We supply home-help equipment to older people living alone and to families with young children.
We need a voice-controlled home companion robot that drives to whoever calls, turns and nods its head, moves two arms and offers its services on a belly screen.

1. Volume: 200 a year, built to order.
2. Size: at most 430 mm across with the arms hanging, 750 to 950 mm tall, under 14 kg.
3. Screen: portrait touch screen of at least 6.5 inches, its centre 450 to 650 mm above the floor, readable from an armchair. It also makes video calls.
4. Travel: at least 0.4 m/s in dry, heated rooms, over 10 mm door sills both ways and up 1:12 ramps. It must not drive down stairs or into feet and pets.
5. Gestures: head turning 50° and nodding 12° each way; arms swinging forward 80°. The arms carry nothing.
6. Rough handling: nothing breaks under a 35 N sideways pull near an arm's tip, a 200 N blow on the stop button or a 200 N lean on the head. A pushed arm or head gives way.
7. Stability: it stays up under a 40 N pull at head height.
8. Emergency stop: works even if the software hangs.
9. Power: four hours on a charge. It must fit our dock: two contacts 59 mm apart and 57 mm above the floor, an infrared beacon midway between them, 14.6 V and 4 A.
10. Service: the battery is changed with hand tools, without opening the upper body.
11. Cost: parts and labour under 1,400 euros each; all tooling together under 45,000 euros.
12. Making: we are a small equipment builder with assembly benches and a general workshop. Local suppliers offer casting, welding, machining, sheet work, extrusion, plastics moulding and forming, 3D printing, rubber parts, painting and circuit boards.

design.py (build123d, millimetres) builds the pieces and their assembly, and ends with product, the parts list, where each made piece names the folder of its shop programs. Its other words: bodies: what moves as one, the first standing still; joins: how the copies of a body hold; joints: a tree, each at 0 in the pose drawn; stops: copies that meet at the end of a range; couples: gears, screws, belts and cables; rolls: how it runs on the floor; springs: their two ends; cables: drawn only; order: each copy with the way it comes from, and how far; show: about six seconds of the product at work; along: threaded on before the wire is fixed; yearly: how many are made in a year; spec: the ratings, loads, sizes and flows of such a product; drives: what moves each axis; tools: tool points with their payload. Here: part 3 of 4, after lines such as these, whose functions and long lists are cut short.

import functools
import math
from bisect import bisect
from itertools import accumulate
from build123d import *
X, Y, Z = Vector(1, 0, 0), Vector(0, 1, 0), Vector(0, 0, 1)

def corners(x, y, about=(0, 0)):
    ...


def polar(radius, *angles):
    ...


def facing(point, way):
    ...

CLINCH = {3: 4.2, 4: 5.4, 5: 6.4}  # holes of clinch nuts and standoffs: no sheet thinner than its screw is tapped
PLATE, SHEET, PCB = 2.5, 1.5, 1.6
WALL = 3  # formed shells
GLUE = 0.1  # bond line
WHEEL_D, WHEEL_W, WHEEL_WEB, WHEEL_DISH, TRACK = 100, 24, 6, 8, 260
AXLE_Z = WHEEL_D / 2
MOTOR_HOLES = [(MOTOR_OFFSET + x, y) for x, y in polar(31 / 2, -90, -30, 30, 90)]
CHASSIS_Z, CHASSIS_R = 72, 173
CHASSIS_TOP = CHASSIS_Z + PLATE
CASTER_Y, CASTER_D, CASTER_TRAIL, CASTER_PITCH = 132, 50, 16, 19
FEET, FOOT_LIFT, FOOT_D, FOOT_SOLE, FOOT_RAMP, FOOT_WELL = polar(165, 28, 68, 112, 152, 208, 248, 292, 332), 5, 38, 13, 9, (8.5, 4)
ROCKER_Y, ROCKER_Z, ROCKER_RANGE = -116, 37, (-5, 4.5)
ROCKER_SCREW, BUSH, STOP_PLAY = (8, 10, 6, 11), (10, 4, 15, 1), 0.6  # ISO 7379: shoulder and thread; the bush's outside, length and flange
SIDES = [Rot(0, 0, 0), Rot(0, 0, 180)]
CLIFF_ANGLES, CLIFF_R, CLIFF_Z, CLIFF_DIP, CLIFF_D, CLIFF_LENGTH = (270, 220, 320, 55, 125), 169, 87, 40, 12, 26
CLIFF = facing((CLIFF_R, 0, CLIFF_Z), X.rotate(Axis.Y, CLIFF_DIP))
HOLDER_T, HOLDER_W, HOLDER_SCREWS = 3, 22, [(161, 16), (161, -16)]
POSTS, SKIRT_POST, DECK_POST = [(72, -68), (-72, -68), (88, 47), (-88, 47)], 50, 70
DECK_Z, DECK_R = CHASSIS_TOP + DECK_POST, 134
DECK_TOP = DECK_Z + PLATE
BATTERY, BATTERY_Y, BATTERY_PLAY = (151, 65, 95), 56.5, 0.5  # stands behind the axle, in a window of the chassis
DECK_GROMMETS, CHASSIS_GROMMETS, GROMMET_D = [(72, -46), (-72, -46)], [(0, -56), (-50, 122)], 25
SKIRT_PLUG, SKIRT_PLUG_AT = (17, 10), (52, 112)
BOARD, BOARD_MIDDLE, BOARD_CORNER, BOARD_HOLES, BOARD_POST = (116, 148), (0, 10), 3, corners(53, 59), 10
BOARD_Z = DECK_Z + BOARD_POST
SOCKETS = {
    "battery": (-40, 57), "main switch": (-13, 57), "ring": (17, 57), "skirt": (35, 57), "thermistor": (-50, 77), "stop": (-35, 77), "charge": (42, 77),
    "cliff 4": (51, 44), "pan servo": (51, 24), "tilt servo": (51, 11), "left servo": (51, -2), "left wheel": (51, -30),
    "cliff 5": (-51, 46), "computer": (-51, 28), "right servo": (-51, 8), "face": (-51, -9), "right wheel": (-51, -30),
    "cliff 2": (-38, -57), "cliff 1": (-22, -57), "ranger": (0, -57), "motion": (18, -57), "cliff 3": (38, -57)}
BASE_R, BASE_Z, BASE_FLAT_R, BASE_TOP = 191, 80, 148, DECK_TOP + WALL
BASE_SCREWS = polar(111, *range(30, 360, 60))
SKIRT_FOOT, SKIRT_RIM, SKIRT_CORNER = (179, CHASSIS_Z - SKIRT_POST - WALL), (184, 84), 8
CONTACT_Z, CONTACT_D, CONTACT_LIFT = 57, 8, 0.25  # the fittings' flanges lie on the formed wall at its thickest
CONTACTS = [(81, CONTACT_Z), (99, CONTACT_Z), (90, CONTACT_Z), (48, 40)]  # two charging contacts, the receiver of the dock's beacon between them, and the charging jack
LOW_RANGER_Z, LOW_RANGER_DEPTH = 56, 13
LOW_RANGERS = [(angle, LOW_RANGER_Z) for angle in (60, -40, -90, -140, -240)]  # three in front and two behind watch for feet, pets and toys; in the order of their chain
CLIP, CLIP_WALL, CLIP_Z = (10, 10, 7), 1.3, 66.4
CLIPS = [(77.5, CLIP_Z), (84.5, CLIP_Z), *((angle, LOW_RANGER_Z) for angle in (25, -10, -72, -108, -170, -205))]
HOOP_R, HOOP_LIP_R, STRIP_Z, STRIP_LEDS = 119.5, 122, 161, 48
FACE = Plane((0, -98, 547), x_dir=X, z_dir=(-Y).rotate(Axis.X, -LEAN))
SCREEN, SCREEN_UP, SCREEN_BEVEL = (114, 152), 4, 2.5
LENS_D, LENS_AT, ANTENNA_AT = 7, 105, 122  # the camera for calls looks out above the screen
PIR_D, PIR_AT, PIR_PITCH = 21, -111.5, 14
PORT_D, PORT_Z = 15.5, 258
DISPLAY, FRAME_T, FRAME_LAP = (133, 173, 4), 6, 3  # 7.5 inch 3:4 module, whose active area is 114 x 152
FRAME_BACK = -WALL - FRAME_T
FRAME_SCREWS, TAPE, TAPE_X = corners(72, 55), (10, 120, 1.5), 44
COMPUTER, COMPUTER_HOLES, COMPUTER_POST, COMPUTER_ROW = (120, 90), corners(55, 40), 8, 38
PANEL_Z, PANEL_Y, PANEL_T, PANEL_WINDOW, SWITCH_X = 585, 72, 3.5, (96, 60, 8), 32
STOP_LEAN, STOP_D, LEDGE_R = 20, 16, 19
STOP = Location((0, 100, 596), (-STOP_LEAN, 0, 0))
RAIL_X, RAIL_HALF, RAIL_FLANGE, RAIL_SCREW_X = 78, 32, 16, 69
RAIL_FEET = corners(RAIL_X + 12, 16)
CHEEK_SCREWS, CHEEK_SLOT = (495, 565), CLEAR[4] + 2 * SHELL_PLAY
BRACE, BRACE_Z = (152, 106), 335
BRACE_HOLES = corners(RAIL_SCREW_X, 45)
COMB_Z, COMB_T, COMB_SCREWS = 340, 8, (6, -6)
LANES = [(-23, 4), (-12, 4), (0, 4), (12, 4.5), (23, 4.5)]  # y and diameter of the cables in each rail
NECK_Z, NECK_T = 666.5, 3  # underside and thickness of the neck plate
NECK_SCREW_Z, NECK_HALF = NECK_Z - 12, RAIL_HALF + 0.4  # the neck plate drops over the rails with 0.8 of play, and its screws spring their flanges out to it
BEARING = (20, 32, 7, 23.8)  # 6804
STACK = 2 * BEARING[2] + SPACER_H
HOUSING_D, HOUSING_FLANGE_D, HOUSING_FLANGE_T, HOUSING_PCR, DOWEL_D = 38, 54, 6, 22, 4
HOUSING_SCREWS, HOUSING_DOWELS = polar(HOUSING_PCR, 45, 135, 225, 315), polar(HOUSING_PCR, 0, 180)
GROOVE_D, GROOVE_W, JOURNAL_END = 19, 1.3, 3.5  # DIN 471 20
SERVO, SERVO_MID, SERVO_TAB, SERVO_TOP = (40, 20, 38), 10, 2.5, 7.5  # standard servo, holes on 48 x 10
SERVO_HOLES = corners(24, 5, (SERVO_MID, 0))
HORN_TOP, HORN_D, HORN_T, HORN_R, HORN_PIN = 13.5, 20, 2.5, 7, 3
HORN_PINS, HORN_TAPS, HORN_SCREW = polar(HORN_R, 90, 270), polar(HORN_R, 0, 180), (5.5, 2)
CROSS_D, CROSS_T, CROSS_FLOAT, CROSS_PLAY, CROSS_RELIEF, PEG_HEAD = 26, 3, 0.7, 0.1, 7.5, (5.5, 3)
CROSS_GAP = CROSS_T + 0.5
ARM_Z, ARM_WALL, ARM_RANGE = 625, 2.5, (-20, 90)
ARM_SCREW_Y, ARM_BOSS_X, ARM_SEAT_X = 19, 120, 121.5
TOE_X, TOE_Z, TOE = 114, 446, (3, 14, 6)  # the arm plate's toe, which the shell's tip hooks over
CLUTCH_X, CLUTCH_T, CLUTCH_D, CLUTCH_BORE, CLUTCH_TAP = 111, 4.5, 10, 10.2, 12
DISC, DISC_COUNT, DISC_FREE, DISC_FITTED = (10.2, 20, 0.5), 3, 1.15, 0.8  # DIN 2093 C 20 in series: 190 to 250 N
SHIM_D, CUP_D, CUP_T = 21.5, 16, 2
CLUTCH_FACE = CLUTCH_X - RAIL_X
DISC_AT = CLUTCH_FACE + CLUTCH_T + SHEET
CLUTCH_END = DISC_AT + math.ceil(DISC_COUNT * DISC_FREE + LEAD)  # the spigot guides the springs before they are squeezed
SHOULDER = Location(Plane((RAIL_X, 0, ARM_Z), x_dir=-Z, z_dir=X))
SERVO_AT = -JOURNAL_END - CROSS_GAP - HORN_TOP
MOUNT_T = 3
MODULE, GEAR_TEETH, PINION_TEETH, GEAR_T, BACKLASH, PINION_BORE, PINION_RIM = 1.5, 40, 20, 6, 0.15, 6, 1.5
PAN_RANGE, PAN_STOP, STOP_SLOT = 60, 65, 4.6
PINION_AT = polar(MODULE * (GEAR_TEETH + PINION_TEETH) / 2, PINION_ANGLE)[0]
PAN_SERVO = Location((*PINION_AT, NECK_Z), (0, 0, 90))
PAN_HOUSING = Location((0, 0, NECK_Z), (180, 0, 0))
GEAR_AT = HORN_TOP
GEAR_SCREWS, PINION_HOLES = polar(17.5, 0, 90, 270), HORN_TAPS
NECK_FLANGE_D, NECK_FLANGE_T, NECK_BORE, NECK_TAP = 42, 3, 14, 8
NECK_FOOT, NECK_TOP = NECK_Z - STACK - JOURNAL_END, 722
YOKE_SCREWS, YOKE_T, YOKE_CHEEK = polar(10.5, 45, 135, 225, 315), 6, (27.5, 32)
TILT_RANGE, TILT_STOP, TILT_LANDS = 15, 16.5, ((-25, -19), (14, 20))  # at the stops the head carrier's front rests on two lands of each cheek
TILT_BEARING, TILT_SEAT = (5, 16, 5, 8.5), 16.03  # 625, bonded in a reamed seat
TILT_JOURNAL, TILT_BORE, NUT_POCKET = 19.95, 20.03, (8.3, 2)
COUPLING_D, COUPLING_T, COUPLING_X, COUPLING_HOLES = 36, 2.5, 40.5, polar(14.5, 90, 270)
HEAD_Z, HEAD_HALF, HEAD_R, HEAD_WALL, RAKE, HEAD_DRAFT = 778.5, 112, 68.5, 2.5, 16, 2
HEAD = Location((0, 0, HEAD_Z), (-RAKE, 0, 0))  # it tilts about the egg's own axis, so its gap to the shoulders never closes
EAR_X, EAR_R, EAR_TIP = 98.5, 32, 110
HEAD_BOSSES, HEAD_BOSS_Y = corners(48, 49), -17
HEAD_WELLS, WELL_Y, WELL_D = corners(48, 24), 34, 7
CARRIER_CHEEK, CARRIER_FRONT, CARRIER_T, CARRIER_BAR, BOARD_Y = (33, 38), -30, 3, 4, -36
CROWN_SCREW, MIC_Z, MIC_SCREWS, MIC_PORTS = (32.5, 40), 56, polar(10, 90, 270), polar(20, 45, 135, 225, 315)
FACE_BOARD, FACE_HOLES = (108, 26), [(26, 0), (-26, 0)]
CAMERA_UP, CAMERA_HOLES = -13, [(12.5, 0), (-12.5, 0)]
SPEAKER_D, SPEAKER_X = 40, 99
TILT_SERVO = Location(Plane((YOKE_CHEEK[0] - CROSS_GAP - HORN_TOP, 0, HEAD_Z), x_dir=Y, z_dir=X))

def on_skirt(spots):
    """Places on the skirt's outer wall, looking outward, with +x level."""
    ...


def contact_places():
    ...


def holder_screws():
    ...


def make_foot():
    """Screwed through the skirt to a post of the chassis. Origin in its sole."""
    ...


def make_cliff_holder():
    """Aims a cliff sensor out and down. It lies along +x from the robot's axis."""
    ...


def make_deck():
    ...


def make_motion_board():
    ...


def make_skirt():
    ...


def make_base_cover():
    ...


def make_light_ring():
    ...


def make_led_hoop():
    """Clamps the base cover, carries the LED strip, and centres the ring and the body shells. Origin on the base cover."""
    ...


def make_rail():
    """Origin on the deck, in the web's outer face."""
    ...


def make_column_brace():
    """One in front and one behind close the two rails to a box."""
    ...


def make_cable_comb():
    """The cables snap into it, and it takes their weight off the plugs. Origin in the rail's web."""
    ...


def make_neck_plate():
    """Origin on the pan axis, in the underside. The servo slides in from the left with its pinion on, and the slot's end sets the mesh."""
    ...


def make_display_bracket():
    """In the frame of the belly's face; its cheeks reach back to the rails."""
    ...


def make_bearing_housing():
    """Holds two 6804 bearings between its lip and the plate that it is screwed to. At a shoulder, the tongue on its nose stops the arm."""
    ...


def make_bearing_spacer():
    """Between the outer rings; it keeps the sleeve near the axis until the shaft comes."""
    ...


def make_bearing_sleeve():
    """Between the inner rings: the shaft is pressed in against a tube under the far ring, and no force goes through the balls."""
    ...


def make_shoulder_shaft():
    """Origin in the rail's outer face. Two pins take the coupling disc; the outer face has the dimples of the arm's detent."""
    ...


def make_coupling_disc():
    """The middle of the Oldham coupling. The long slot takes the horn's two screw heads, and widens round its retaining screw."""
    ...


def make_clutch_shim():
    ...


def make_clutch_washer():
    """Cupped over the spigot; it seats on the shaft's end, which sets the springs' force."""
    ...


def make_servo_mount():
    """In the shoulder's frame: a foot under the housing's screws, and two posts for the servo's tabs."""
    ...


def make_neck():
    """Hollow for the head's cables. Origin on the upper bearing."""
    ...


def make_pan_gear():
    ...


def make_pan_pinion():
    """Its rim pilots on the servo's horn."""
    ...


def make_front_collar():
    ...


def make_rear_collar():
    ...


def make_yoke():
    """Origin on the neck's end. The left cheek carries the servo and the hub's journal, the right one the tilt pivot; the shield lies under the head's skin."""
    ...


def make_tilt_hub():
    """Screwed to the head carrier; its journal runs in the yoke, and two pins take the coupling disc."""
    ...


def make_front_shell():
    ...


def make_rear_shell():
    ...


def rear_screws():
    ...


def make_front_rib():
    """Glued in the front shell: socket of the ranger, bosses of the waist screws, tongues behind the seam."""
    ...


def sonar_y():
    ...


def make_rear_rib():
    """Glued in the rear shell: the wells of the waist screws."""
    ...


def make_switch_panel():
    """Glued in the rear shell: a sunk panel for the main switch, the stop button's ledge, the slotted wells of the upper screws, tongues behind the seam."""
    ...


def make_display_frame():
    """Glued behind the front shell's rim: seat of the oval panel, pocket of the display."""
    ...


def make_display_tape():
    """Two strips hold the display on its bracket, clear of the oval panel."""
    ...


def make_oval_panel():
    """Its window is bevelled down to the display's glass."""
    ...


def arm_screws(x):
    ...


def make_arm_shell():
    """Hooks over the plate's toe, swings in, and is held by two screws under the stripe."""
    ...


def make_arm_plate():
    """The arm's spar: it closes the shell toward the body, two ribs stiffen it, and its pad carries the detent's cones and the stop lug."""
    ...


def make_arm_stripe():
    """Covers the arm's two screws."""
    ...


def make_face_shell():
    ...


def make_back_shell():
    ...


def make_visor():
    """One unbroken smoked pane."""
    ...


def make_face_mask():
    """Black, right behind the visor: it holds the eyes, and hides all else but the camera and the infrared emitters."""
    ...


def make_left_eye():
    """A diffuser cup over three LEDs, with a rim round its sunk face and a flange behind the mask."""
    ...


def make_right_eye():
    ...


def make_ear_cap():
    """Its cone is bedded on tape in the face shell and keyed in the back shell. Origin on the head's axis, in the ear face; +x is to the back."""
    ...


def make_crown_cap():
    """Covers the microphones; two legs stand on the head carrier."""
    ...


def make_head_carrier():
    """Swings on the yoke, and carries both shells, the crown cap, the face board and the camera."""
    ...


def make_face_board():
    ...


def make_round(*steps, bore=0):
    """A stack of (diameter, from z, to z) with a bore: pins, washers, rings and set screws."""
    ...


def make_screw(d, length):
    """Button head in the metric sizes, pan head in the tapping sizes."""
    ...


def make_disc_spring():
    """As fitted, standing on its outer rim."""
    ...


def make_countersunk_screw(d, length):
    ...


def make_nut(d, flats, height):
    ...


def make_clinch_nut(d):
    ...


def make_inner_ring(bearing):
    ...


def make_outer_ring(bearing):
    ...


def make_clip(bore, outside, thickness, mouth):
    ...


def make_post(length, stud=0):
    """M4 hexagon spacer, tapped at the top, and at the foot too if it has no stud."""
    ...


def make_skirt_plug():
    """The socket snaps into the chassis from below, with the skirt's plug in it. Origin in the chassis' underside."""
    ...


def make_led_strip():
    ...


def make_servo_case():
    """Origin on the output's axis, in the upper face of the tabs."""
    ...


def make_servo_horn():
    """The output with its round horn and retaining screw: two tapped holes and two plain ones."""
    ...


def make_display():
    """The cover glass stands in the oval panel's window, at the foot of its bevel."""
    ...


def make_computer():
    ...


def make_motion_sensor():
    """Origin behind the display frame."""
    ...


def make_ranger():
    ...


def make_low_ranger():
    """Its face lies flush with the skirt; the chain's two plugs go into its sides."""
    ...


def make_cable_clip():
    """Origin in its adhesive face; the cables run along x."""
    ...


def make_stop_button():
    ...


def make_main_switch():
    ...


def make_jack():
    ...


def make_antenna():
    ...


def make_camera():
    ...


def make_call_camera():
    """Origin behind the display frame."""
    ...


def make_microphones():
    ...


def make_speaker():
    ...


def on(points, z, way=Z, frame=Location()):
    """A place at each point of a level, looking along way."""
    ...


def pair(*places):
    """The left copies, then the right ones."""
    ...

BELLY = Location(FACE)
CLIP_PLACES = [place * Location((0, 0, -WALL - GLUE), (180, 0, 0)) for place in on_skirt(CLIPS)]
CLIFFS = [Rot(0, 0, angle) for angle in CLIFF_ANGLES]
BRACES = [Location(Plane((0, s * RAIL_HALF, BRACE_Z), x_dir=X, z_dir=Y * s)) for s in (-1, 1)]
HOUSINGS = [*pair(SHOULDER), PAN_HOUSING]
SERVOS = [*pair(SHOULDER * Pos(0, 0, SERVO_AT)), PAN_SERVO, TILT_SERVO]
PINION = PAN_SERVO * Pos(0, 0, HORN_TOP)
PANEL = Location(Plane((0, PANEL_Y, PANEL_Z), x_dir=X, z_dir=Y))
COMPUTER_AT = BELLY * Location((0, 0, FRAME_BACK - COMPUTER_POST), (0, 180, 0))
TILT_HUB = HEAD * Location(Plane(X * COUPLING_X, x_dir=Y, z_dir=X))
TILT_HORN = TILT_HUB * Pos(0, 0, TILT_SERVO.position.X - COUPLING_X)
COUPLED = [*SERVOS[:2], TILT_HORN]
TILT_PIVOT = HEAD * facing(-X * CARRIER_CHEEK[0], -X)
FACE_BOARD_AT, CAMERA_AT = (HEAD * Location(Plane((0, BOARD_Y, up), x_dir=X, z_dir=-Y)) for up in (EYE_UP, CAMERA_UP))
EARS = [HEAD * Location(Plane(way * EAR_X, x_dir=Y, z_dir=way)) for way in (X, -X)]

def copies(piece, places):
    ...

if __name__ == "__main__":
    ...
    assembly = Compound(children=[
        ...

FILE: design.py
        *copies(make_post(DECK_POST, 8), on(POSTS, CHASSIS_TOP)),  # Deck post
        *copies(make_post(SKIRT_POST), on(POSTS + FEET, CHASSIS_Z - SKIRT_POST)),  # Skirt post
        *copies(make_screw(4, 10), on(FEET, CHASSIS_TOP)),  # Post screw
        *copies(make_round((GROMMET_D + 4, -1.5, 0), (GROMMET_D, 0, PLATE), (GROMMET_D + 4, PLATE, PLATE + 1.5), bore=GROMMET_D - 3), on(CHASSIS_GROMMETS, CHASSIS_Z) + on(DECK_GROMMETS, DECK_Z)),  # Grommet
        Pos(*SKIRT_PLUG_AT, CHASSIS_Z) * make_skirt_plug(),  # Skirt plug-1
        Location() * make_skirt(),  # Skirt-1
        *copies(make_screw(4, 10), on(POSTS, SKIRT_FOOT[1], -Z)),  # Skirt screw
        *copies(make_foot(), on(FEET, FOOT_LIFT)),  # Foot
        *copies(make_screw(4, 20), on(FEET, FOOT_LIFT + FOOT_WELL[1], -Z)),  # Foot screw
        *copies(make_low_ranger(), on_skirt(LOW_RANGERS)),  # Low ranger
        *copies(make_cable_clip(), CLIP_PLACES),  # Cable clip
        *copies(make_cliff_holder(), CLIFFS),  # Cliff holder
        *copies(make_screw(2.9, 9.5), on(holder_screws(), CHASSIS_Z, -Z)),  # Holder screw
        *copies(make_round((16, 0, 2), (CLIFF_D, -CLIFF_LENGTH, 0)), [turn * CLIFF for turn in CLIFFS]),  # Cliff sensor
        *copies(make_nut(CLIFF_D, 17, 4), [turn * CLIFF * facing((0, 0, -HOLDER_T), -Z) for turn in CLIFFS]),  # Cliff sensor nut
        *copies(make_round((8, 2, 6), (13, CONTACT_LIFT, 2), (CONTACT_D, -12, 2), (3, -17, -12)), contact_places()[:2]),  # Charging contact
        contact_places()[2] * make_round((6, 2, 4), (12, CONTACT_LIFT, 2), (CONTACT_D, -8, 2)),  # Beacon receiver-1
        contact_places()[3] * make_jack(),  # Charging jack-1
        *copies(make_nut(CONTACT_D, 11, 3), [p * facing((0, 0, -WALL - 0.1), -Z) for p in contact_places()]),  # Contact nut
        Pos(0, 0, DECK_Z) * make_deck(),  # Deck-1
        *copies(make_screw(4, 10), on(POSTS, DECK_TOP)),  # Deck screw
        *copies(make_clinch_nut(5), on(RAIL_FEET, DECK_Z, -Z)),  # Deck nut
        *copies(make_clinch_nut(4), on(BASE_SCREWS, DECK_Z, -Z)),  # Hoop nut
        *copies(make_round((CLINCH[3], 0, BOARD_POST), bore=3), on(BOARD_HOLES, DECK_Z)),  # Board standoff
        Pos(0, 0, BOARD_Z) * make_motion_board(),  # Motion board-1
        *copies(make_screw(3, 6), on(BOARD_HOLES, BOARD_Z + PCB)),  # Board screw
        Location() * make_base_cover(),  # Base cover-1
        Pos(0, 0, BASE_TOP) * make_led_hoop(),  # LED hoop-1
        Pos(0, 0, STRIP_Z) * make_led_strip(),  # LED strip-1
        *copies(make_screw(4, 10), on(BASE_SCREWS, BASE_TOP + PLATE)),  # Hoop screw
        Location() * make_light_ring(),  # Light ring-1
        *copies(make_rail(), pair(Pos(RAIL_X, 0, DECK_TOP))),  # Rail
        *copies(make_screw(5, 8), on(RAIL_FEET, DECK_TOP + SHEET)),  # Rail screw
        *copies(make_clinch_nut(4), pair(*[facing((RAIL_X - SHEET, 0, z), -X) for z in CHEEK_SCREWS])),  # Web nut
        *copies(make_clinch_nut(4), [facing((x, y, NECK_SCREW_Z), (0, -y, 0)) for x, y in corners(RAIL_SCREW_X, RAIL_HALF - SHEET)]),  # Flange nut
        *copies(make_clinch_nut(4), [facing((x, RAIL_HALF - SHEET, z), -Y) for x, z in rear_screws()[2:]]),  # Shell nut
        *copies(make_column_brace(), BRACES),  # Column brace
        *copies(make_screw(4, 6), [place for brace in BRACES for place in on(BRACE_HOLES, SHEET, frame=brace)]),  # Brace screw
        *copies(make_clinch_nut(4), [facing((x, y, BRACE_Z + z), (0, -y, 0)) for x, y in corners(RAIL_SCREW_X, RAIL_HALF - SHEET) for _, z in BRACE_HOLES[:2]]),  # Brace nut
        *copies(make_cable_comb(), [Location((s * (RAIL_X - SHEET), 0, COMB_Z), (0, 90 - 90 * s, 0)) for s in (1, -1)]),  # Cable comb
        *copies(make_screw(2.9, 9.5), pair(*[facing((RAIL_X, y, COMB_Z), X) for y in COMB_SCREWS])),  # Comb screw
        *copies(make_bearing_housing(), HOUSINGS),  # Bearing housing
        *copies(make_inner_ring(BEARING), [h * Pos(0, 0, z) for h in HOUSINGS for z in (STACK - BEARING[2], 0)]),  # Bearing inner ring
        *copies(make_outer_ring(BEARING), [h * Pos(0, 0, z) for h in HOUSINGS for z in (STACK - BEARING[2], 0)]),  # Bearing outer ring
        *copies(make_bearing_spacer(), [h * Pos(0, 0, BEARING[2]) for h in HOUSINGS]),  # Bearing spacer
        *copies(make_bearing_sleeve(), [h * Pos(0, 0, BEARING[2]) for h in HOUSINGS]),  # Bearing sleeve
        *copies(make_clip(GROOVE_D, BEARING[3], 1.2, 3), [*pair(SHOULDER * Pos(0, 0, -1.2)), PAN_HOUSING * Pos(0, 0, STACK)]),  # Circlip
        *copies(make_round((DOWEL_D, 0, 10)), [*pair(*on(HOUSING_DOWELS, HOUSING_FLANGE_T, -Z, SHOULDER)), *on(HOUSING_DOWELS[:1], HOUSING_FLANGE_T, -Z, PAN_HOUSING)]),  # Housing dowel
        *copies(make_round((DOWEL_D, 0, 24)), on(HOUSING_DOWELS[1:], HOUSING_FLANGE_T, -Z, PAN_HOUSING)),  # Pan stop pin
        *copies(make_screw(4, 10), pair(*on(HOUSING_SCREWS, -SHEET - MOUNT_T, -Z, SHOULDER))),  # Housing screw
        *copies(make_screw(4, 8), on(HOUSING_SCREWS, -NECK_T, -Z, PAN_HOUSING)),  # Pan housing screw
        *copies(make_shoulder_shaft(), pair(SHOULDER)),  # Shoulder shaft
        *copies(make_round((HORN_PIN, 0, 10)), [place for horn in COUPLED for place in on(HORN_PINS, HORN_TOP + CROSS_GAP - CROSS_T, frame=horn)]),  # Drive pin
        *copies(make_coupling_disc(), [horn * Pos(0, 0, HORN_TOP + (CROSS_GAP - CROSS_T) / 2) for horn in COUPLED]),  # Coupling disc
        *copies(make_round((3, -4, 0), (PEG_HEAD[0], 0, PEG_HEAD[1])), [place for horn in COUPLED for place in on(HORN_TAPS, HORN_TOP, frame=horn)]),  # Horn screw
        *copies(make_servo_mount(), pair(SHOULDER)),  # Servo mount
        *copies(make_servo_case(), SERVOS),  # Servo
        *copies(make_servo_horn(), [*SERVOS[:3], TILT_HORN]),  # Servo horn
        *copies(make_screw(2.9, 9.5), pair(*on(SERVO_HOLES, SERVO_AT - SERVO_TAB, -Z, SHOULDER))),  # Shoulder servo screw
        Pos(0, 0, NECK_Z) * make_neck_plate(),  # Neck plate-1
        *copies(make_screw(4, 8), [facing((x, y, NECK_SCREW_Z), (0, y, 0)) for x, y in corners(RAIL_SCREW_X, NECK_HALF + NECK_T)]),  # Neck plate screw
        *copies(make_screw(3, 6), on(SERVO_HOLES, -SERVO_TAB, -Z, PAN_SERVO)),  # Pan servo screw
        Pos(0, 0, NECK_Z) * make_neck(),  # Neck-1
        Pos(0, 0, NECK_FOOT) * make_round((NECK_BORE - GLUE, 0, NECK_TOP - NECK_FOOT), bore=12.5),  # Neck bush-1
        Pos(0, 0, NECK_Z + GEAR_AT) * make_pan_gear(),  # Pan gear-1
        *copies(make_screw(3, 10), on(GEAR_SCREWS, NECK_Z + GEAR_AT + GEAR_T + NECK_FLANGE_T)),  # Gear screw
        PINION * make_pan_pinion(),  # Pan pinion-1
        *copies(make_screw(3, 10), on(PINION_HOLES, GEAR_T, frame=PINION)),  # Pinion screw
        BELLY * make_display_bracket(),  # Display bracket-1
        *copies(make_screw(4, 6), pair(*[facing((RAIL_X + SHEET, 0, z), X) for z in CHEEK_SCREWS])),  # Cheek screw
        *copies(make_clinch_nut(3), on(FRAME_SCREWS, FRAME_BACK - SHEET, -Z, BELLY)),  # Frame nut

        *copies(make_round((CLINCH[3], 0, COMPUTER_POST), bore=3), on(COMPUTER_HOLES, FRAME_BACK, -Z, BELLY)),  # Computer standoff
        COMPUTER_AT * make_computer(),  # Computer-1
        *copies(make_screw(3, 6), on(COMPUTER_HOLES, PCB, frame=COMPUTER_AT)),  # Computer screw
        Location() * make_front_shell(),  # Front shell-1
        Location() * make_front_collar(),  # Front collar-1
        BELLY * Pos(0, 0, FRAME_BACK) * make_display_frame(),  # Display frame-1
        *copies(make_countersunk_screw(3, 10), on(FRAME_SCREWS, -WALL, frame=BELLY)),  # Frame screw
        *copies(make_display_tape(), [BELLY * Pos(x, 0, FRAME_BACK) for x in (TAPE_X, -TAPE_X)]),  # Display tape
        BELLY * Pos(0, SCREEN_UP, FRAME_BACK + TAPE[2] + DISPLAY[2]) * make_display(),  # Display-1
        BELLY * Pos(0, 0, -WALL) * make_oval_panel(),  # Oval panel-1
        BELLY * Pos(0, PIR_AT, FRAME_BACK) * make_motion_sensor(),  # Motion sensor-1
        *copies(make_screw(2.2, 6.5), on([(x, y) for y in (PIR_AT, LENS_AT) for x in (PIR_PITCH, -PIR_PITCH)], FRAME_BACK - PCB, -Z, BELLY)),  # Sensor screw
        BELLY * Pos(0, LENS_AT, FRAME_BACK) * make_call_camera(),  # Call camera-1
        BELLY * Location((0, ANTENNA_AT, FRAME_BACK), (0, 180, 0)) * make_antenna(),  # Antenna-1
        Location() * make_front_rib(),  # Front rib-1
        facing((0, sonar_y(), PORT_Z), -Y) * make_ranger(),  # Ranger-1
        Location() * make_rear_shell(),  # Rear shell-1
        Location() * make_rear_collar(),  # Rear collar-1
        Location() * make_rear_rib(),  # Rear rib-1
        Location() * make_switch_panel(),  # Switch panel-1
        STOP * make_stop_button(),  # Stop button-1
        STOP * facing((0, 0, -WALL), -Z) * make_nut(STOP_D, 19, 3),  # Stop button nut-1
        PANEL * Pos(-SWITCH_X, 0) * make_main_switch(),  # Main switch-1
        *copies(make_screw(3.5, 13), [facing((x, 4, z), Y) for x, z in rear_screws()[:2]]),  # Waist screw
        *copies(make_screw(4, 8), [facing((x, RAIL_HALF + 4, z), Y) for x, z in rear_screws()[2:]]),  # Back screw
        *copies(make_arm_plate(), SIDES),  # Arm plate
        *copies(make_clutch_shim(), pair(SHOULDER * Pos(0, 0, CLUTCH_FACE + CLUTCH_T))),  # Clutch shim
        *copies(make_disc_spring(), pair(*[SHOULDER * facing((0, 0, DISC_AT + (k + k % 2) * DISC_FITTED), Z * (-1) ** k) for k in range(DISC_COUNT)])),  # Clutch spring
        *copies(make_clutch_washer(), pair(SHOULDER * Pos(0, 0, CLUTCH_END))),  # Clutch washer
        *copies(make_screw(6, 12), pair(SHOULDER * Pos(0, 0, CLUTCH_END + CUP_T))),  # Clutch screw
        *copies(make_arm_shell(), SIDES),  # Arm shell
        *copies(make_screw(2.2, 6.5), pair(*arm_screws(ARM_SEAT_X))),  # Arm screw
        *copies(make_arm_stripe(), SIDES),  # Arm stripe
        Pos(0, 0, NECK_TOP) * make_yoke(),  # Yoke-1
        *copies(make_screw(3, 10), on(YOKE_SCREWS, NECK_TOP + YOKE_T)),  # Yoke screw
        *copies(make_screw(2.9, 9.5), on(SERVO_HOLES, -SERVO_TAB, -Z, TILT_SERVO)),  # Tilt servo screw
        HEAD * make_head_carrier(),  # Head carrier-1
        TILT_HUB * make_tilt_hub(),  # Tilt hub-1
        *copies(make_screw(2.9, 9.5), on(COUPLING_HOLES, COUPLING_T, frame=TILT_HUB)),  # Tilt hub screw
        TILT_PIVOT * make_inner_ring(TILT_BEARING),  # Tilt bearing inner ring-1
        TILT_PIVOT * make_outer_ring(TILT_BEARING),  # Tilt bearing outer ring-1
        TILT_PIVOT * Pos(0, 0, TILT_BEARING[2]) * make_round((5, -16, 0), (8.5, 0, 5)),  # Pivot screw-1
        Plane((-YOKE_CHEEK[0] - NUT_POCKET[1], 0, HEAD_Z), x_dir=Y, z_dir=X).location * make_nut(5, 8, 6.2),  # Pivot nut-1
        FACE_BOARD_AT * make_face_board(),  # Face board-1
        *copies(make_screw(2.9, 9.5), on(FACE_HOLES, PCB, frame=FACE_BOARD_AT)),  # Face board screw
        CAMERA_AT * make_camera(),  # Camera-1
        *copies(make_screw(2.2, 6.5), on(CAMERA_HOLES, PCB, frame=CAMERA_AT)),  # Camera screw
        HEAD * make_crown_cap(),  # Crown cap-1
        HEAD * Pos(0, 0, MIC_Z) * make_microphones(),  # Microphone board-1
        *copies(make_screw(2.2, 6.5), on(MIC_SCREWS, MIC_Z, -Z, HEAD)),  # Microphone screw
        *copies(make_screw(2.9, 13), [HEAD * facing((s * CROWN_SCREW[0], HEAD_BOSS_Y, CROWN_SCREW[1]), -Y) for s in (1, -1)]),  # Crown screw
        HEAD * make_face_shell(),  # Face shell-1
        HEAD * make_visor(),  # Visor-1
        HEAD * make_face_mask(),  # Face mask-1
        HEAD * make_left_eye(),  # Left eye-1
        HEAD * make_right_eye(),  # Right eye-1
        *copies(make_screw(2.9, 13), [HEAD * facing((x, HEAD_BOSS_Y + CARRIER_BAR, z), Y) for x, z in HEAD_BOSSES]),  # Face screw
        *copies(make_ear_cap(), EARS),  # Ear cap
        *copies(make_speaker(), [ear * Pos(0, 0, SPEAKER_X - EAR_X) for ear in EARS]),  # Speaker
        HEAD * make_back_shell(),  # Back shell-1
        *copies(make_screw(2.9, 9.5), [HEAD * facing((x, WELL_Y + 2, z), Y) for x, z in HEAD_WELLS]),  # Head screw
    ])


# ======== The product

def one(*names):
    return [f"{name}-1" for name in names]


def nth(k, *names, each=1):
    """The copies that belong to the k-th of several like units."""
    return [f"{name}-{(k - 1) * each + i + 1}" for name in names for i in range(each)]


def every(name, count):
    return nth(1, name, each=count)


def made(folder, material, finish, **more):
    return {"folder": folder, "material": material, "finish": finish, **more}


def bought(name, finish, grams, material="steel", **more):
    return {"bought": name, "finish": finish, "grams": grams, "material": material, **more}


def thread(d, pitch, points, start, end, male=False):
    return [{"male": male, "d": d, "pitch": pitch, "from": [x, y, start], "to": [x, y, end]} for x, y in points]


def put(names, way=None, travel=40):
    return {"put": names, **({"from": list(way), "travel": travel} if way else {})}


def path(names, *moves):
    return {"put": names, "path": [list(move) for move in moves]}


def unit(name, steps, way, travel):
    """Built aside, then put in as one."""
    return [{"group": name, "steps": steps}, put(["@" + name], way, travel)]


def hinge(name, on_body, moves, at, axis, limits=None, **more):
    return {"name": name, "type": "hinge", "on": on_body, "moves": moves, "at": list(at), "axis": list(axis), **({"range": list(limits)} if limits else {}), **more}


WHITE, BLACK, ZINC, ALU = "#f4f4f0 paint", "#101214 plastic", "zinc steel", "aluminium"
STEEL, LIGHT_SHEET, TURNED, ACETAL = "steel DC01", "aluminium 5052-H32", "aluminium 6061-T6", "acetal (POM)"
GEARMOTOR = "geared DC motor 37 mm, 12 V 20 W, steel gears 50:1, 100 rpm, with Hall encoder"
SERVO_NAME = "standard servo 6 V, metal gears, 270 degrees, 1.5 N m and 2.4 A at stall, with round horn"
CASTER, WHEEL_NAME = "swivel castor 50 mm, height 72", "robot wheel 100 x 24, rubber tyre on dished nylon rim"
AXIS = [(0, 0)]
# Machine screws and set screws are bought with a nylon locking patch.
STANDARD = {
    "ISO7380 M3x6": ["Board screw", "Pan servo screw", "Computer screw"], "ISO7380 M3x10": ["Motor screw", "Gear screw", "Pinion screw", "Yoke screw"],
    "ISO7380 M4x6": ["Brace screw", "Cheek screw"], "ISO7380 M4x8": ["Hanger screw", "Cradle screw", "Neck plate screw", "Pan housing screw", "Back screw"],
    "ISO7380 M4x10": ["Skirt screw", "Post screw", "Deck screw", "Hoop screw", "Housing screw"], "ISO7380 M4x12": ["Wheel screw"], "ISO7380 M4x20": ["Foot screw"], "ISO4762 M3x4": ["Horn screw"],
    "ISO7380 M5x8": ["Rail screw"], "ISO7380 M6x12": ["Clutch screw"], "ISO4762 M5x16": ["Pivot screw"], "ISO10642 M3x10": ["Frame screw"], "ISO4026 M4x4": ["Hub set screw"],
    "TAPPING 2.2x6.5": ["Sensor screw", "Arm screw", "Camera screw", "Microphone screw"], "TAPPING 2.9x13": ["Crown screw", "Face screw"], "TAPPING 3.5x13": ["Waist screw"],
    "TAPPING 2.9x9.5": ["Tilt hub screw", "Shoulder servo screw", "Tilt servo screw", "Comb screw", "Holder screw", "Face board screw", "Head screw"],
    "ISO10511 M4": ["Caster nut"], "ISO7040 M5": ["Pivot nut"], "ISO7040 M6": ["Rocker nut"], "CLINCH M3": ["Frame nut"],
    "CLINCH M4": ["Hanger nut", "Chassis nut", "Hoop nut", "Web nut", "Flange nut", "Shell nut", "Brace nut"], "CLINCH M5": ["Deck nut"], "STUD M4x12": ["Caster stud"],
    "STANDOFF M3x8": ["Computer standoff"], "STANDOFF M3x10": ["Board standoff"], "STANDOFF M6x8": ["Spring peg"], "ISO2338 3x10": ["Drive pin"], "ISO2338 4x10": ["Housing dowel"],
    "BEARING 6802": ["Axle bearing inner ring", "Axle bearing outer ring"], "BEARING 6804": ["Bearing inner ring", "Bearing outer ring"],
    "BEARING 625": ["Tilt bearing inner ring", "Tilt bearing outer ring"], "JACK 5.5x2.1": ["Charging jack"]}

PIECES = {
    "Chassis": made("chassis", STEEL, ZINC),
    "Rocker hanger": made("rocker_hanger", STEEL, ZINC),
    "Wheel hub": made("wheel_hub", TURNED, ALU),
    "Bearing block": made("bearing_block", TURNED, ALU),
    "Rocker": made("rocker", STEEL, ZINC),
    "Foot": made("foot", ACETAL, BLACK),
    "Cliff holder": made("cliff_holder", "PA12", "grey plastic"),
    "Rocker spring": made("rocker_spring", "stainless steel 304", "stainless steel"),
    "Battery cradle": made("battery_cradle", STEEL, ZINC),
    "Foam pad": made("foam_pad", "foam", "dark grey foam"),
    "Deck": made("deck", LIGHT_SHEET, ALU),
    "Motion board": made("motion_board", "FR4", "green plastic"),
    "Skirt": made("skirt", "ABS", "#15151c plastic"),
    "Base cover": made("base_cover", "ABS", WHITE),
    "LED hoop": made("led_hoop", "PA12", "white plastic"),
    "Light ring": made("light_ring", "PC", "#1450ff plastic"),
    "Rail": made("rail", STEEL, ZINC),
    "Column brace": made("column_brace", LIGHT_SHEET, ALU),
    "Cable comb": made("cable_comb", "PA12", "grey plastic"),
    "Neck plate": made("neck_plate", STEEL, ZINC),
    "Display bracket": made("display_bracket", LIGHT_SHEET, ALU),
    "Display tape": made("display_tape", "foam", "dark grey foam"),
    "Bearing housing": made("bearing_housing", TURNED, ALU),
    "Bearing spacer": made("bearing_spacer", TURNED, ALU),
    "Bearing sleeve": made("bearing_sleeve", TURNED, ALU),
    "Shoulder shaft": made("shoulder_shaft", TURNED, ALU),
    "Coupling disc": made("coupling_disc", ACETAL, "white plastic"),
    "Clutch shim": made("clutch_shim", STEEL, ZINC),
    "Clutch washer": made("clutch_washer", "stainless steel 303", "stainless steel"),
    "Servo mount": made("servo_mount", "PA12", "grey plastic"),
    "Neck": made("neck", TURNED, ALU),
    "Pan gear": made("pan_gear", ACETAL, "white plastic"),
    "Pan pinion": made("pan_pinion", "brass C360", "brass"),
    "Front collar": made("front_collar", "PA12", WHITE),
    "Rear collar": made("rear_collar", "PA12", WHITE),
    "Yoke": made("yoke", "PA12", "grey plastic"),
    "Tilt hub": made("tilt_hub", TURNED, ALU),
    "Front shell": made("front_shell", "ABS", WHITE),
    "Rear shell": made("rear_shell", "ABS", WHITE),
    "Front rib": made("front_rib", "PA12", "white plastic"),
    "Rear rib": made("rear_rib", "PA12", "white plastic"),
    "Switch panel": made("switch_panel", "PA12", "white plastic"),
    "Display frame": made("display_frame", "ABS", BLACK),
    "Oval panel": made("oval_panel", "acrylic", "#06161a plastic"),
    "Arm shell": made("arm_shell", "PA12", WHITE),
    "Arm plate": made("arm_plate", "PA12", "white plastic"),
    "Arm stripe": made("arm_stripe", "PA12", "#0a2038 paint"),
    "Head carrier": made("head_carrier", "PA12", "dark grey plastic"),
    "Face shell": made("face_shell", "ABS", WHITE),
    "Back shell": made("back_shell", "ABS", WHITE),
    "Visor": made("visor", "PC", "#0a0b0e clear"),
    "Face mask": made("face_mask", "PA12", "#050506 paint"),
    "Left eye": made("left_eye", "PA12", "#1428ff paint"),
    "Right eye": made("right_eye", "PA12", "#1428ff paint"),
    "Ear cap": made("ear_cap", "PA12", "#8c9094 paint"),
    "Crown cap": made("crown_cap", "PA12", "#141618 paint"),
    "Face board": made("face_board", "FR4", "black plastic"),
    "Gearmotor": bought(GEARMOTOR, "steel", 330, threads=thread(3, 0.5, MOTOR_HOLES, 0, -6)),
    "Gearmotor shaft": bought(GEARMOTOR, "steel", 6),
    "Wheel rim": bought(WHEEL_NAME, "grey plastic", 55, "PA6"),
    "Tyre": bought(WHEEL_NAME, "black rubber", 75, "rubber"),
    "Caster plate": bought(CASTER, ZINC, 65),
    "Caster fork": bought(CASTER, ZINC, 60),
    "Caster wheel": bought(CASTER, "dark grey plastic", 45, "PA6"),
    "Battery": bought("LiFePO4 battery pack 12.8 V 10 Ah with protection board and thermistor", "#24508c plastic", 1300, "ABS"),
    "Deck post": bought("hexagon spacer M4 x 70, male and female", ZINC, 22, threads=thread(4, 0.7, AXIS, DECK_POST, DECK_POST - 12) + thread(4, 0.7, AXIS, 0, -8, True)),
    "Skirt post": bought("hexagon spacer M4 x 50, female", ZINC, 14, threads=thread(4, 0.7, AXIS, SKIRT_POST, SKIRT_POST - 12) + thread(4, 0.7, AXIS, 0, 12)),
    "Rocker screw": bought("shoulder screw ISO 7379 8 x 10, M6", "blackened steel", 11, threads=thread(6, 1, AXIS, 0, -ROCKER_SCREW[3], True)),
    "Rocker bush": bought("flanged polymer plain bearing 8 x 10 x 4", "grey plastic", 0.3, "acetal (POM)"),
    "Grommet": bought("rubber grommet for a 25 mm hole", "black rubber", 2, "rubber"),
    "Skirt plug": bought("snap-in panel socket with keyed, latching plug, 10 poles, 3 mm pitch, 5 A", "black plastic", 5, "PA6"),
    "Neck bush": bought("nylon tube 14 x 12.5 x 77, as a cable bush", "white plastic", 3, "PA6"),
    "Cliff sensor": bought("infrared proximity sensor M12, 5 V, background suppression set to 180 mm, 2 ms", "black plastic", 12, "ABS", threads=thread(CLIFF_D, 1, AXIS, 0, -CLIFF_LENGTH, True)),
    "Cliff sensor nut": bought("panel nut M12 x 1", "black plastic", 1, "PA6", threads=thread(CLIFF_D, 1, AXIS, 0, 4)),
    "Charging contact": bought("sprung charging contact M8, 5 A", "nickel", 9, "brass", threads=thread(CONTACT_D, 1, AXIS, 0, -12, True)),
    "Beacon receiver": bought("infrared receiver M8, 38 kHz, 3.3 V", "black plastic", 3, "ABS", threads=thread(CONTACT_D, 1, AXIS, 0, -8, True)),
    "Low ranger": bought("ultrasonic ranger 5 V, 16 mm, beam 120 x 40 degrees, 30 to 1500 mm, on a serial bus", "black plastic", 7, "ABS"),
    "Cable clip": bought("self-adhesive cable clip 10 x 10", "black plastic", 0.4, "PA6"),
    "Contact nut": bought("panel nut M8 x 1", "nickel", 1, "brass", threads=thread(8, 1, AXIS, 0, 3)),
    "LED strip": bought("blue LED strip 5 V 3 W, 10 wide, self-adhesive", "white plastic", 14, "PET", flexible=True),
    "Circlip": bought("circlip DIN 471 20 x 1.2", "blackened steel", 1.3, "spring steel", flexible=True),
    "Servo": bought(SERVO_NAME, "black plastic", 58, "PA6"),
    "Servo horn": bought(SERVO_NAME, ALU, 5, "aluminium", threads=thread(3, 0.5, HORN_TAPS, HORN_TOP, HORN_TOP - HORN_T)),
    "Pan stop pin": bought("hardened dowel pin ISO 8734 4 x 24", "steel", 3, "bearing steel 100Cr6"),
    "Clutch spring": bought("disc spring DIN 2093 C 20 x 10.2 x 0.5", "blackened steel", 0.9, "spring steel"),
    "Computer": bought("Android computer board 5 V 6 W, with heat sink, radio and audio amplifier", "green paint", 140, "FR4"),
    "Display": bought("7.5 inch 3:4 touch display module 3.3 V 2 W, in its moulded frame", "#10e0e8 plastic", 230, "PC"),
    "Motion sensor": bought("passive infrared sensor module 5 V, with dome lens", "#8fa5a8 plastic", 8, "HDPE"),
    "Ranger": bought("ultrasonic ranger 5 V, 16 mm, in a rubber sleeve", "black plastic", 7, "ABS"),
    "Antenna": bought("flexible 2.4 GHz antenna, self-adhesive", "black plastic", 1, "PET"),
    "Main switch": bought("snap-in rocker switch 21 x 15, 12 V 16 A", "black plastic", 5, "PA6"),
    "Stop button": bought("latching emergency stop switch 16 mm, two positive-opening contacts of 24 V 3 A", "red plastic", 22, "PA6", threads=thread(STOP_D, 1, AXIS, 0, -12, True)),
    "Stop button nut": bought("panel nut M16 x 1", "nickel", 2, "brass", threads=thread(STOP_D, 1, AXIS, 0, 3)),
    "Camera": bought("USB camera module 5 V 1 W, with 1.25 mm socket", "black plastic", 10, "FR4"),
    "Call camera": bought("slim USB camera module 5 V 0.5 W, with 1.25 mm socket", "black plastic", 3, "FR4"),
    "Microphone board": bought("USB four-microphone array 5 V, with 1.25 mm socket", "green paint", 10, "FR4"),
    "Speaker": bought("loudspeaker 40 mm, 4 ohm 3 W", "blackened steel", 28),
    **{name: {"bought": size} for size, names in STANDARD.items() for name in names}}

HANDS = {1: ("left", X), 2: ("right", -X)}
OUT, FORWARD, CROWNWARD, STOP_WAY = FACE.z_dir, (-Y).rotate(Axis.X, -RAKE), Z.rotate(Axis.X, -RAKE), Plane(STOP).z_dir


def ring_pair(k):
    return nth(k, "Bearing inner ring", "Bearing outer ring")


def housing_steps(k, way):
    """Fills housing k, whose open end looks along way."""
    return [put(nth(k, "Bearing housing")), put(ring_pair(2 * k - 1), way), put(nth(k, "Bearing spacer", "Bearing sleeve"), way), put(ring_pair(2 * k), way),
            put(nth(k, "Housing dowel", each=2) if k < 3 else ["Housing dowel-5", "Pan stop pin-1"], way)]


def coupled_servo(name, k, coupling, out, *more):
    """Servo k with the two screws that drive a coupling; its horn looks along out."""
    return {"group": name, "steps": [put(nth(k, "Servo", "Servo horn")), put(nth(coupling, "Horn screw", each=2), out), *more]}


def drive_steps(k):
    hand, out = HANDS[k]
    hub = [put(nth(k, "Wheel hub")), put(nth(k, "Axle bearing inner ring", "Axle bearing outer ring"), -out)]
    return [put(nth(k, "Rocker bush"), out), put(nth(k, "Gearmotor", "Gearmotor shaft"), Z, 60),
            put(nth(k, "Bearing block"), out), put(nth(k, "Motor screw", each=4), out), *unit(f"{hand} hub", hub, out, 50), put(nth(k, "Hub set screw", each=2), -Z),
            put(nth(k, "Rocker hanger"), out), put(nth(k, "Hanger nut", each=2), -Z), put(nth(k, "Rocker screw", each=2), -out, 25), put(nth(k, "Rocker nut", each=2), out),
            put(nth(k, "Wheel rim", "Tyre"), out, 60), put(nth(k, "Wheel screw", each=4), out)]


def cliff_steps(k):
    aim = Plane(CLIFFS[k - 1] * CLIFF).z_dir
    return unit(f"cliff {k}", [put(nth(k, "Cliff holder")), put(nth(k, "Cliff sensor"), aim), put(nth(k, "Cliff sensor nut"), -aim)], Z, 40)


def rail_steps(k):
    hand, out = HANDS[k]
    shaft = [put(nth(k, "Shoulder shaft")), put(nth(k, "Drive pin", each=2), -out)]
    shoulder = [*housing_steps(k, -out), *unit(f"{hand} shaft", shaft, out, 50), put(nth(k, "Circlip"), -out)]
    steps = [put(nth(k, "Rail")), put(nth(k, "Web nut", each=2), -out), path([f"Flange nut-{2 * k - 1}", f"Shell nut-{k}", *nth(2 * k - 1, "Brace nut", each=2)], -Y * 5, -out * 30),
             path([f"Flange nut-{2 * k}", *nth(2 * k, "Brace nut", each=2)], Y * 5, -out * 30),
             put(nth(k, "Cable comb"), -out), put(nth(k, "Comb screw", each=2), out),
             *unit(f"{hand} shoulder", shoulder, out, 30), put(nth(k, "Coupling disc"), -out), put(nth(k, "Servo mount"), -out), put(nth(k, "Housing screw", each=4), -out),
             coupled_servo(f"{hand} servo", k, k, out), put([f"@{hand} servo"], -out), put(nth(k, "Shoulder servo screw", each=4), -out, 60)]
    return [*unit(f"{hand} column", steps, Z, 540), put(nth(k, "Rail screw", each=2), Z)]


def arm_steps(k):
    out = HANDS[k][1]
    clutch = [*nth(k, "Arm plate", "Clutch shim"), *nth(k, "Clutch spring", each=DISC_COUNT), *nth(k, "Clutch washer", "Clutch screw")]
    swing = {"at": list(out * TOE_X + Z * TOE_Z), "axis": list(Z.cross(out)), "angle": 6}
    return [*(put([name], out) for name in clutch), {**path(nth(k, "Arm shell"), -Z * (TOE[2] + 1), out * 40), "turn": swing},
            put(nth(k, "Arm screw", each=2), out), put(nth(k, "Arm stripe"), out)]


def caster_steps(k):
    return [put(nth(k, "Caster stud", each=4), Z), put(nth(k, "Caster plate", "Caster fork", "Caster wheel"), -Z), put(nth(k, "Caster nut", each=4), -Z, 80)]


# Service: the skirt is unplugged through the rear caster's well, and comes off with the feet and four screws. The battery then drops out on its cradle with four more; wheels and casters lie open.
# Fuse and motion board lie behind the rear shell, and all that is in the head behind its back shell.
# With both shells off, neck and head lift away on four screws; then the pan servo slides out sideways, and the shoulder servos lie free.
ORDER = [
    put(one("Chassis")), put(every("Chassis nut", 4) + nth(2, "Spring peg", each=2), Z), put(every("Grommet", 2), Z), put(one("Skirt plug"), -Z), *caster_steps(1), *caster_steps(2),
    *(step for k in range(1, len(CLIFFS) + 1) for step in cliff_steps(k)), put(every("Holder screw", 2 * len(CLIFFS)), -Z),
    *unit("rocker", [put(one("Rocker")), put(every("Spring peg", 2), -Z), *drive_steps(1), *drive_steps(2), put(every("Rocker spring", 2), Z)], -Z, 90),
    put(every("Hanger screw", 4), Z), put(every("Deck post", 4), Z, 50), put(every("Skirt post", len(POSTS + FEET)), -Z, 60), put(every("Post screw", len(FEET)), Z),
    *unit("deck", [put(one("Deck")), put(every("Deck nut", 4) + every("Hoop nut", 6), -Z), put(every("Board standoff", 4), -Z), put(nth(2, "Grommet", each=2), Z),
                   put(nth(2, "Foam pad", each=2), -Z)], Z, 40),
    put(every("Deck screw", 4), Z),
    *unit("battery", [put(one("Battery cradle")), put(every("Foam pad", 2), Z), put(one("Battery"), Z)], -Z, 140), put(every("Cradle screw", 4), -Z, 70),
    *unit("skirt", [
        put(one("Skirt")), *(step for name, nut, place in zip([*every("Charging contact", 2), *one("Beacon receiver", "Charging jack")], every("Contact nut", 4), contact_places())
                             for step in (put([name], Plane(place).z_dir), put([nut], -Plane(place).z_dir))),
        *(put(nth(k, name), -Plane(place).z_dir, 20) for name, spots in (("Low ranger", LOW_RANGERS), ("Cable clip", CLIPS)) for k, place in enumerate(on_skirt(spots), 1))], -Z, 100),
    put(every("Skirt screw", 4), -Z), put(every("Foot", len(FEET)), -Z), put(every("Foot screw", len(FEET)), -Z),
    put(one("Motion board"), Z), put(every("Board screw", 4), Z), put(one("Base cover"), Z, 120),
    *unit("hoop", [put(one("LED hoop")), {"put": one("LED strip"), "in_place": "wound"}], Z, 50),
    put(every("Hoop screw", 6), Z, 50), put(one("Light ring"), Z, 50),
    *rail_steps(1), *rail_steps(2), *(put(nth(k, name, each=count), way) for k, way in ((1, -Y), (2, Y)) for name, count in (("Column brace", 1), ("Brace screw", 4))),
    *unit("neck", [
        put(one("Neck plate")), *unit("pan housing", housing_steps(3, Z), -Z, 50), put(every("Pan housing screw", 4), Z),
        *unit("geared neck", [put(one("Neck")), put(one("Neck bush"), -Z, 100), put(one("Pan gear"), -Z, 60), put(every("Gear screw", 3), Z, 50)], Z, 60), put(["Circlip-3"], -Z),
        *unit("pan servo", [put(nth(3, "Servo", "Servo horn")), put(one("Pan pinion"), Z), put(every("Pinion screw", 2), Z)], X, 60), put(every("Pan servo screw", 4), -Z)], Z, 50),
    put(["Neck plate screw-1", "Neck plate screw-3"], Y), put(["Neck plate screw-2", "Neck plate screw-4"], -Y),
    *unit("computer", [put(one("Display bracket")), put(every("Frame nut", 4), -OUT, 130), put(every("Computer standoff", 4), OUT), put(one("Computer"), -OUT, 130), put(every("Computer screw", 4), -OUT, 130)], -Y, 100),
    put(nth(1, "Cheek screw", each=2), X), put(nth(2, "Cheek screw", each=2), -X),
    put(one("Yoke"), Z), put(every("Yoke screw", 4), Z, 70), path(one("Pivot nut"), X * 12, Z * 60),
    coupled_servo("tilt servo", 4, 3, X, put(["Coupling disc-3"], X)), put(["@tilt servo"], Z, 50), put(every("Tilt servo screw", 4), -X, 60),
    *unit("head carrier", [
        put(one("Head carrier")), put(one("Tilt bearing inner ring", "Tilt bearing outer ring"), -X), put(one("Face board", "Camera"), FORWARD),
        put(every("Face board screw", 2) + every("Camera screw", 2), FORWARD)], FORWARD, 80),
    put(one("Pivot screw"), -X), *unit("tilt hub", [put(one("Tilt hub")), put(nth(3, "Drive pin", each=2), -X)], X, 40), put(every("Tilt hub screw", 2), X),
    *unit("crown", [put(one("Crown cap")), put(one("Microphone board"), -CROWNWARD), put(every("Microphone screw", 2), -CROWNWARD)], CROWNWARD, 40),
    put(every("Crown screw", 2), FORWARD),
    *unit("face", [put(one("Face shell")), *unit("mask", [put(one("Face mask")), put(one("Left eye", "Right eye"), -FORWARD, 50)], FORWARD, 50), put(one("Visor"), FORWARD, 50)], FORWARD, 90),
    put(every("Face screw", 4), -FORWARD, 70),
    *(step for k, (hand, out) in HANDS.items() for step in unit(f"{hand} ear", [put(nth(k, "Ear cap")), put(nth(k, "Speaker"), -out)], -FORWARD, 70)),
    path(one("Back shell"), -FORWARD * 12, Y * 100), put(every("Head screw", 4), -FORWARD, 50),
    *unit("front", [
        put(one("Front shell")), put(one("Front collar"), Y, 60), put(one("Front rib"), Y, 120), put(one("Ranger"), Y, 120),
        *unit("display frame", [put(one("Display frame")), put(one("Motion sensor", "Call camera", "Antenna"), -OUT), put(every("Sensor screw", 4), -OUT)], -OUT, 190)], -Y, 160),
    put(every("Frame screw", 4), OUT), put(every("Display tape", 2), OUT), put(one("Display"), OUT), put(one("Oval panel"), OUT),
    *unit("rear", [
        put(one("Rear shell")), put(one("Rear collar"), -Y, 80), put(one("Rear rib", "Switch panel"), -Y, 130), put(one("Main switch"), Y, 50),
        put(one("Stop button"), STOP_WAY, 50), path(one("Stop button nut"), -STOP_WAY * 28, -Y * 110)], Y, 160),
    put(every("Waist screw", 2) + every("Back screw", 2), Y, 110),
    *arm_steps(1), *arm_steps(2)]

BODIES = {
    "frame": one("Chassis"),
    **{f"{hand} wheel": nth(k, "Gearmotor shaft", "Wheel hub", "Wheel rim", "Tyre", "Axle bearing inner ring") + nth(k, "Hub set screw", each=2) + nth(k, "Wheel screw", each=4)
       for k, (hand, _) in HANDS.items()},
    "front fork": one("Caster fork"), "front roller": one("Caster wheel"), "rear fork": ["Caster fork-2"], "rear roller": ["Caster wheel-2"],
    "rocker": [*one("Rocker"), *nth(1, "Spring peg", "Rocker bush", "Gearmotor", "Bearing block", "Axle bearing outer ring", each=2), *every("Motor screw", 8)],
    **{f"{hand} arm": nth(k, "Shoulder shaft", "Bearing sleeve", "Circlip", "Servo horn", "Coupling disc", "Arm plate", "Clutch shim", "Clutch washer", "Clutch screw", "Arm shell", "Arm stripe")
       + nth(k, "Clutch spring", each=DISC_COUNT) + nth(k, "Bearing inner ring", "Drive pin", "Horn screw", "Arm screw", each=2) for k, (hand, _) in HANDS.items()},
    "pinion": ["Servo horn-3", "Pan pinion-1", *every("Pinion screw", 2)],
    "neck": [*one("Neck", "Neck bush", "Pan gear", "Yoke", "Tilt bearing inner ring", "Pivot screw", "Pivot nut"), "Servo-4", *nth(3, "Circlip", "Bearing sleeve"),
             *nth(3, "Bearing inner ring", each=2), *every("Gear screw", 3), *nth(1, "Yoke screw", "Tilt servo screw", each=4)],
    "head": ["Servo horn-4", "Coupling disc-3", *nth(3, "Drive pin", "Horn screw", each=2), *one("Head carrier", "Tilt hub", "Tilt bearing outer ring", "Face board", "Camera", "Crown cap", "Microphone board",
                  "Face shell", "Back shell", "Visor", "Face mask", "Left eye", "Right eye"), *nth(1, "Face screw", "Head screw", each=4),
             *nth(1, "Tilt hub screw", "Face board screw", "Camera screw", "Microphone screw", "Crown screw", "Ear cap", "Speaker", each=2)]}

JOINS = [
    *([name, "Deck-1", "press"] for name in nth(1, "Deck nut", "Board standoff", each=4) + every("Hoop nut", 6)),
    *([name, "Chassis-1", "press"] for name in every("Chassis nut", 4) + every("Caster stud", 8) + nth(2, "Spring peg", each=2)),
    *([name, "Rocker-1", "press"] for name in nth(1, "Spring peg", "Rocker bush", each=2)),
    *([name, f"Rocker hanger-{k}", "press"] for k in HANDS for name in nth(k, "Hanger nut", each=2)),
    *([name, "Display bracket-1", "press"] for name in nth(1, "Computer standoff", "Frame nut", each=4)),
    *([name, f"Rail-{k}", "press"] for k in HANDS for name in nth(k, "Web nut", "Flange nut", each=2) + nth(k, "Shell nut") + nth(k, "Brace nut", each=4)),
    *([name, f"Bearing housing-{k}", "press"] for k in HANDS for name in nth(k, "Housing dowel", each=2)),
    ["Housing dowel-5", "Bearing housing-3", "press"], ["Pan stop pin-1", "Bearing housing-3", "press"],
    *([name, shaft, "press"] for k, shaft in enumerate(("Shoulder shaft-1", "Shoulder shaft-2", "Tilt hub-1"), 1) for name in nth(k, "Drive pin", each=2)),
    *([name, shaft, "press"] for k, shaft in enumerate(("Shoulder shaft-1", "Shoulder shaft-2", "Neck-1"), 1) for name in nth(k, "Bearing inner ring", each=2)),
    *([f"Axle bearing inner ring-{k}", f"Wheel hub-{k}", "press"] for k in HANDS), *([f"Axle bearing outer ring-{k}", f"Bearing block-{k}", "glue"] for k in HANDS),
    ["Tilt bearing outer ring-1", "Head carrier-1", "glue"], ["Neck bush-1", "Neck-1", "glue"],
    *([name, plate, "snap"] for k, plate in enumerate(one("Chassis", "Deck"), 1) for name in nth(k, "Grommet", each=2)),
    ["Main switch-1", "Switch panel-1", "snap"], ["Skirt plug-1", "Chassis-1", "snap"],
    *([name, plate, "glue"] for k, plate in enumerate(one("Battery cradle", "Deck"), 1) for name in nth(k, "Foam pad", each=2)),
    *([name, other, "glue"] for name in every("Display tape", 2) for other in one("Display bracket", "Display")), *([name, "Face shell-1", "glue"] for name in every("Ear cap", 2)),
    *([name, "Skirt-1", "glue"] for name in every("Low ranger", len(LOW_RANGERS)) + every("Cable clip", len(CLIPS))),
    *([f"Arm stripe-{k}", f"Arm shell-{k}", "glue"] for k in HANDS), *([f"Speaker-{k}", f"Ear cap-{k}", "glue"] for k in HANDS),
    *([*one(a, b), "glue"] for a, b in (
        ("LED strip", "LED hoop"), ("Display frame", "Front shell"), ("Oval panel", "Display frame"), ("Antenna", "Display frame"), ("Front rib", "Front shell"),
        ("Front collar", "Front shell"), ("Rear collar", "Rear shell"),
        ("Ranger", "Front rib"), ("Rear rib", "Rear shell"), ("Switch panel", "Rear shell"),
        ("Face mask", "Face shell"), ("Visor", "Face mask"), ("Left eye", "Face mask"), ("Right eye", "Face mask")))]

JOINTS = [
    hinge("rocker", "frame", "rocker", (0, ROCKER_Y, ROCKER_Z), X, ROCKER_RANGE, lifted=True),
    *(hinge(f"{hand} wheel", "rocker", f"{hand} wheel", out * TRACK / 2 + Z * AXLE_Z, X) for hand, out in HANDS.values()),
    *(joint for end, y in (("front", -CASTER_Y), ("rear", CASTER_Y)) for joint in (
        hinge(f"{end} swivel", "frame", f"{end} fork", (0, y, CHASSIS_Z - 8), Z),
        hinge(f"{end} roller", f"{end} fork", f"{end} roller", (0, y + CASTER_TRAIL, CASTER_D / 2), X))),
    *(hinge(f"{hand} shoulder", "frame", f"{hand} arm", out * (RAIL_X + STACK / 2) + Z * ARM_Z, -X, ARM_RANGE) for hand, out in HANDS.values()),
    hinge("pan", "frame", "neck", (0, 0, NECK_Z - STACK / 2), Z, (-PAN_RANGE, PAN_RANGE)),
    hinge("pan pinion", "frame", "pinion", (*PINION_AT, NECK_Z + GEAR_AT), Z),
    hinge("tilt", "neck", "head", (0, 0, HEAD_Z), X, (-TILT_RANGE, TILT_RANGE))]


def cable(d, finish, *route):
    """Straight runs, bent at each corner as gently as there is room for. A name sets the body that the next corners are on."""
    body, marks = "frame", []
    for corner in route:
        if isinstance(corner, str):
            body = corner
        else:
            marks.append((body, Vector(corner)))
    runs = [b - a for (_, a), (_, b) in zip(marks, marks[1:])]
    ways = [run.normalized() for run in runs]
    slants = [0, *(math.tan(math.radians(a.get_angle(b)) / 2) for a, b in zip(ways, ways[1:])), 0]
    room = [(run.length - 1) / (a + b) for run, a, b in zip(runs, slants, slants[1:])]
    through = [(*marks[0], ways[0])]
    for k, (body, at) in enumerate(marks[1:-1], 1):
        radius, come, go = min(6 * d, room[k - 1], room[k]), ways[k - 1], ways[k]
        inward = (go - come).normalized() * radius * (math.hypot(1, slants[k]) - 1)
        bend = [(at - come * radius * slants[k], come), (at + inward, (come + go).normalized()), (at + go * radius * slants[k], go)]
        through += [(body, *point) for point in (bend if slants[k] > 0.45 else bend[::2])]
    through.append((*marks[-1], ways[-1]))
    return {"d": d, "finish": finish, "through": [[body, [round(v, 2) for v in at], [round(v, 3) for v in way]] for body, at, way in through]}


def within(frame, *points):
    return [(frame * Pos(point)).position for point in points]


def plug(name, rise=24):
    """Up from a socket of the motion board."""
    return [(*SOCKETS[name], BOARD_Z + PCB + z) for z in (0, rise)]


def through_deck(name, rise, side, angle, low):
    """From a socket round the rail's flange to the left (1) or right (-1) grommet, and down it at that angle of its bore."""
    (x, y), level = DECK_GROMMETS[side < 0], BOARD_Z + PCB + rise
    hole = Vector(x, y) + Vector(*polar(6.5, angle)[0])
    round_rail = [(side * 38, -34, level)] * (SOCKETS[name][1] > -RAIL_HALF)
    return [*plug(name, rise), *round_rail, (hole.X, hole.Y, level), (hole.X, hole.Y, low)]


def past_battery(side, x, z):
    """Under the deck, from front to back between the battery and a wheel."""
    return [(side * x, y, z) for y in (15, BATTERY_Y + 25)]


def cliff_tail(k):
    return within(CLIFFS[k - 1] * CLIFF, (0, 0, -CLIFF_LENGTH - 27), (0, 0, -CLIFF_LENGTH))


def along_skirt(start, end, z, step=10):
    """Points along the inside of the skirt's wall, in the line of its clips."""
    count = math.ceil(abs(end - start) / step)
    return [within(place, (0, 0, -WALL - 4))[0] for place in on_skirt([(start + (end - start) * k / count, z) for k in range(count + 1)])]

def skirt_plug(pole, z):
    """Down from the skirt's plug. Its leads have no slack that a caster could catch."""
    return [(SKIRT_PLUG_AT[0] + 3 * (pole - 2), SKIRT_PLUG_AT[1], height) for height in (CHASSIS_Z - 12, z)]


def dock_lead(lane, k, depth, radius):
    """Through the clips above the dock's fittings, out of the rear caster's sweep, and down onto the terminal of fitting k."""
    z, angle = CLIP_Z + 2.4 * (lane - 1.5), CONTACTS[k][0]
    return [*skirt_plug(lane, 44 + 2.5 * lane), (46 + 3 * lane, 135, 44 + 2.5 * lane), *along_skirt(CLIPS[0][0] - 5, angle - 3, z), *within(contact_places()[k], (*polar(radius, 135)[0], -depth))]


def ranger_link(k):
    """From one low ranger to the next."""
    (start, _), (end, _) = LOW_RANGERS[k:k + 2]
    here, there = on_skirt(LOW_RANGERS[k:k + 2])
    reach = PORT_D / 2 + 4
    return [*within(here, (-reach, 0, -WALL - 4)), *along_skirt(start - 10, end + 10, LOW_RANGER_Z, 7.5), *within(there, (reach, 0, -WALL - 4))]


def up_rail(name, side, lane, top, rise=24):
    """From a socket into a rail's channel, and up it through the comb."""
    y = LANES[lane][0]
    return [*plug(name, rise), (side * 54, y, 220), (side * RAIL_SCREW_X, y, 250), (side * RAIL_SCREW_X, y, top)]


def computer_plug(x, row, out=22):
    """Back from a socket in the computer's upper (1) or lower (-1) row."""
    return within(BELLY, *[(x, row * COMPUTER_ROW, FRAME_BACK - COMPUTER_POST - 8 - z) for z in (0, out)])


def up_neck(angle, *on_yoke):
    """Through the neck's bore, where the cables twist side by side, and on through the yoke."""
    x, y = polar(4, angle)[0]
    return [(x, y, NECK_Z - 58), "neck", (x, y, NECK_TOP + YOKE_T + 10), *on_yoke]


def behind_servo(x):
    return [(x, 42, HEAD_Z - 18), (x, 42, HEAD_Z + 18)]


def in_head(*points):
    return ["head", *within(HEAD, *points)]


def servo_lead(k, out):
    """Into the end of a servo's case."""
    return within(SERVOS[k - 1], *[(SERVO_MID + SERVO[0] / 2 + x, 0, SERVO_TOP - SERVO[2] + 3.5) for x in (out, 0)])


POWER, SIGNAL, DATA = "red rubber", "grey rubber", "black rubber"
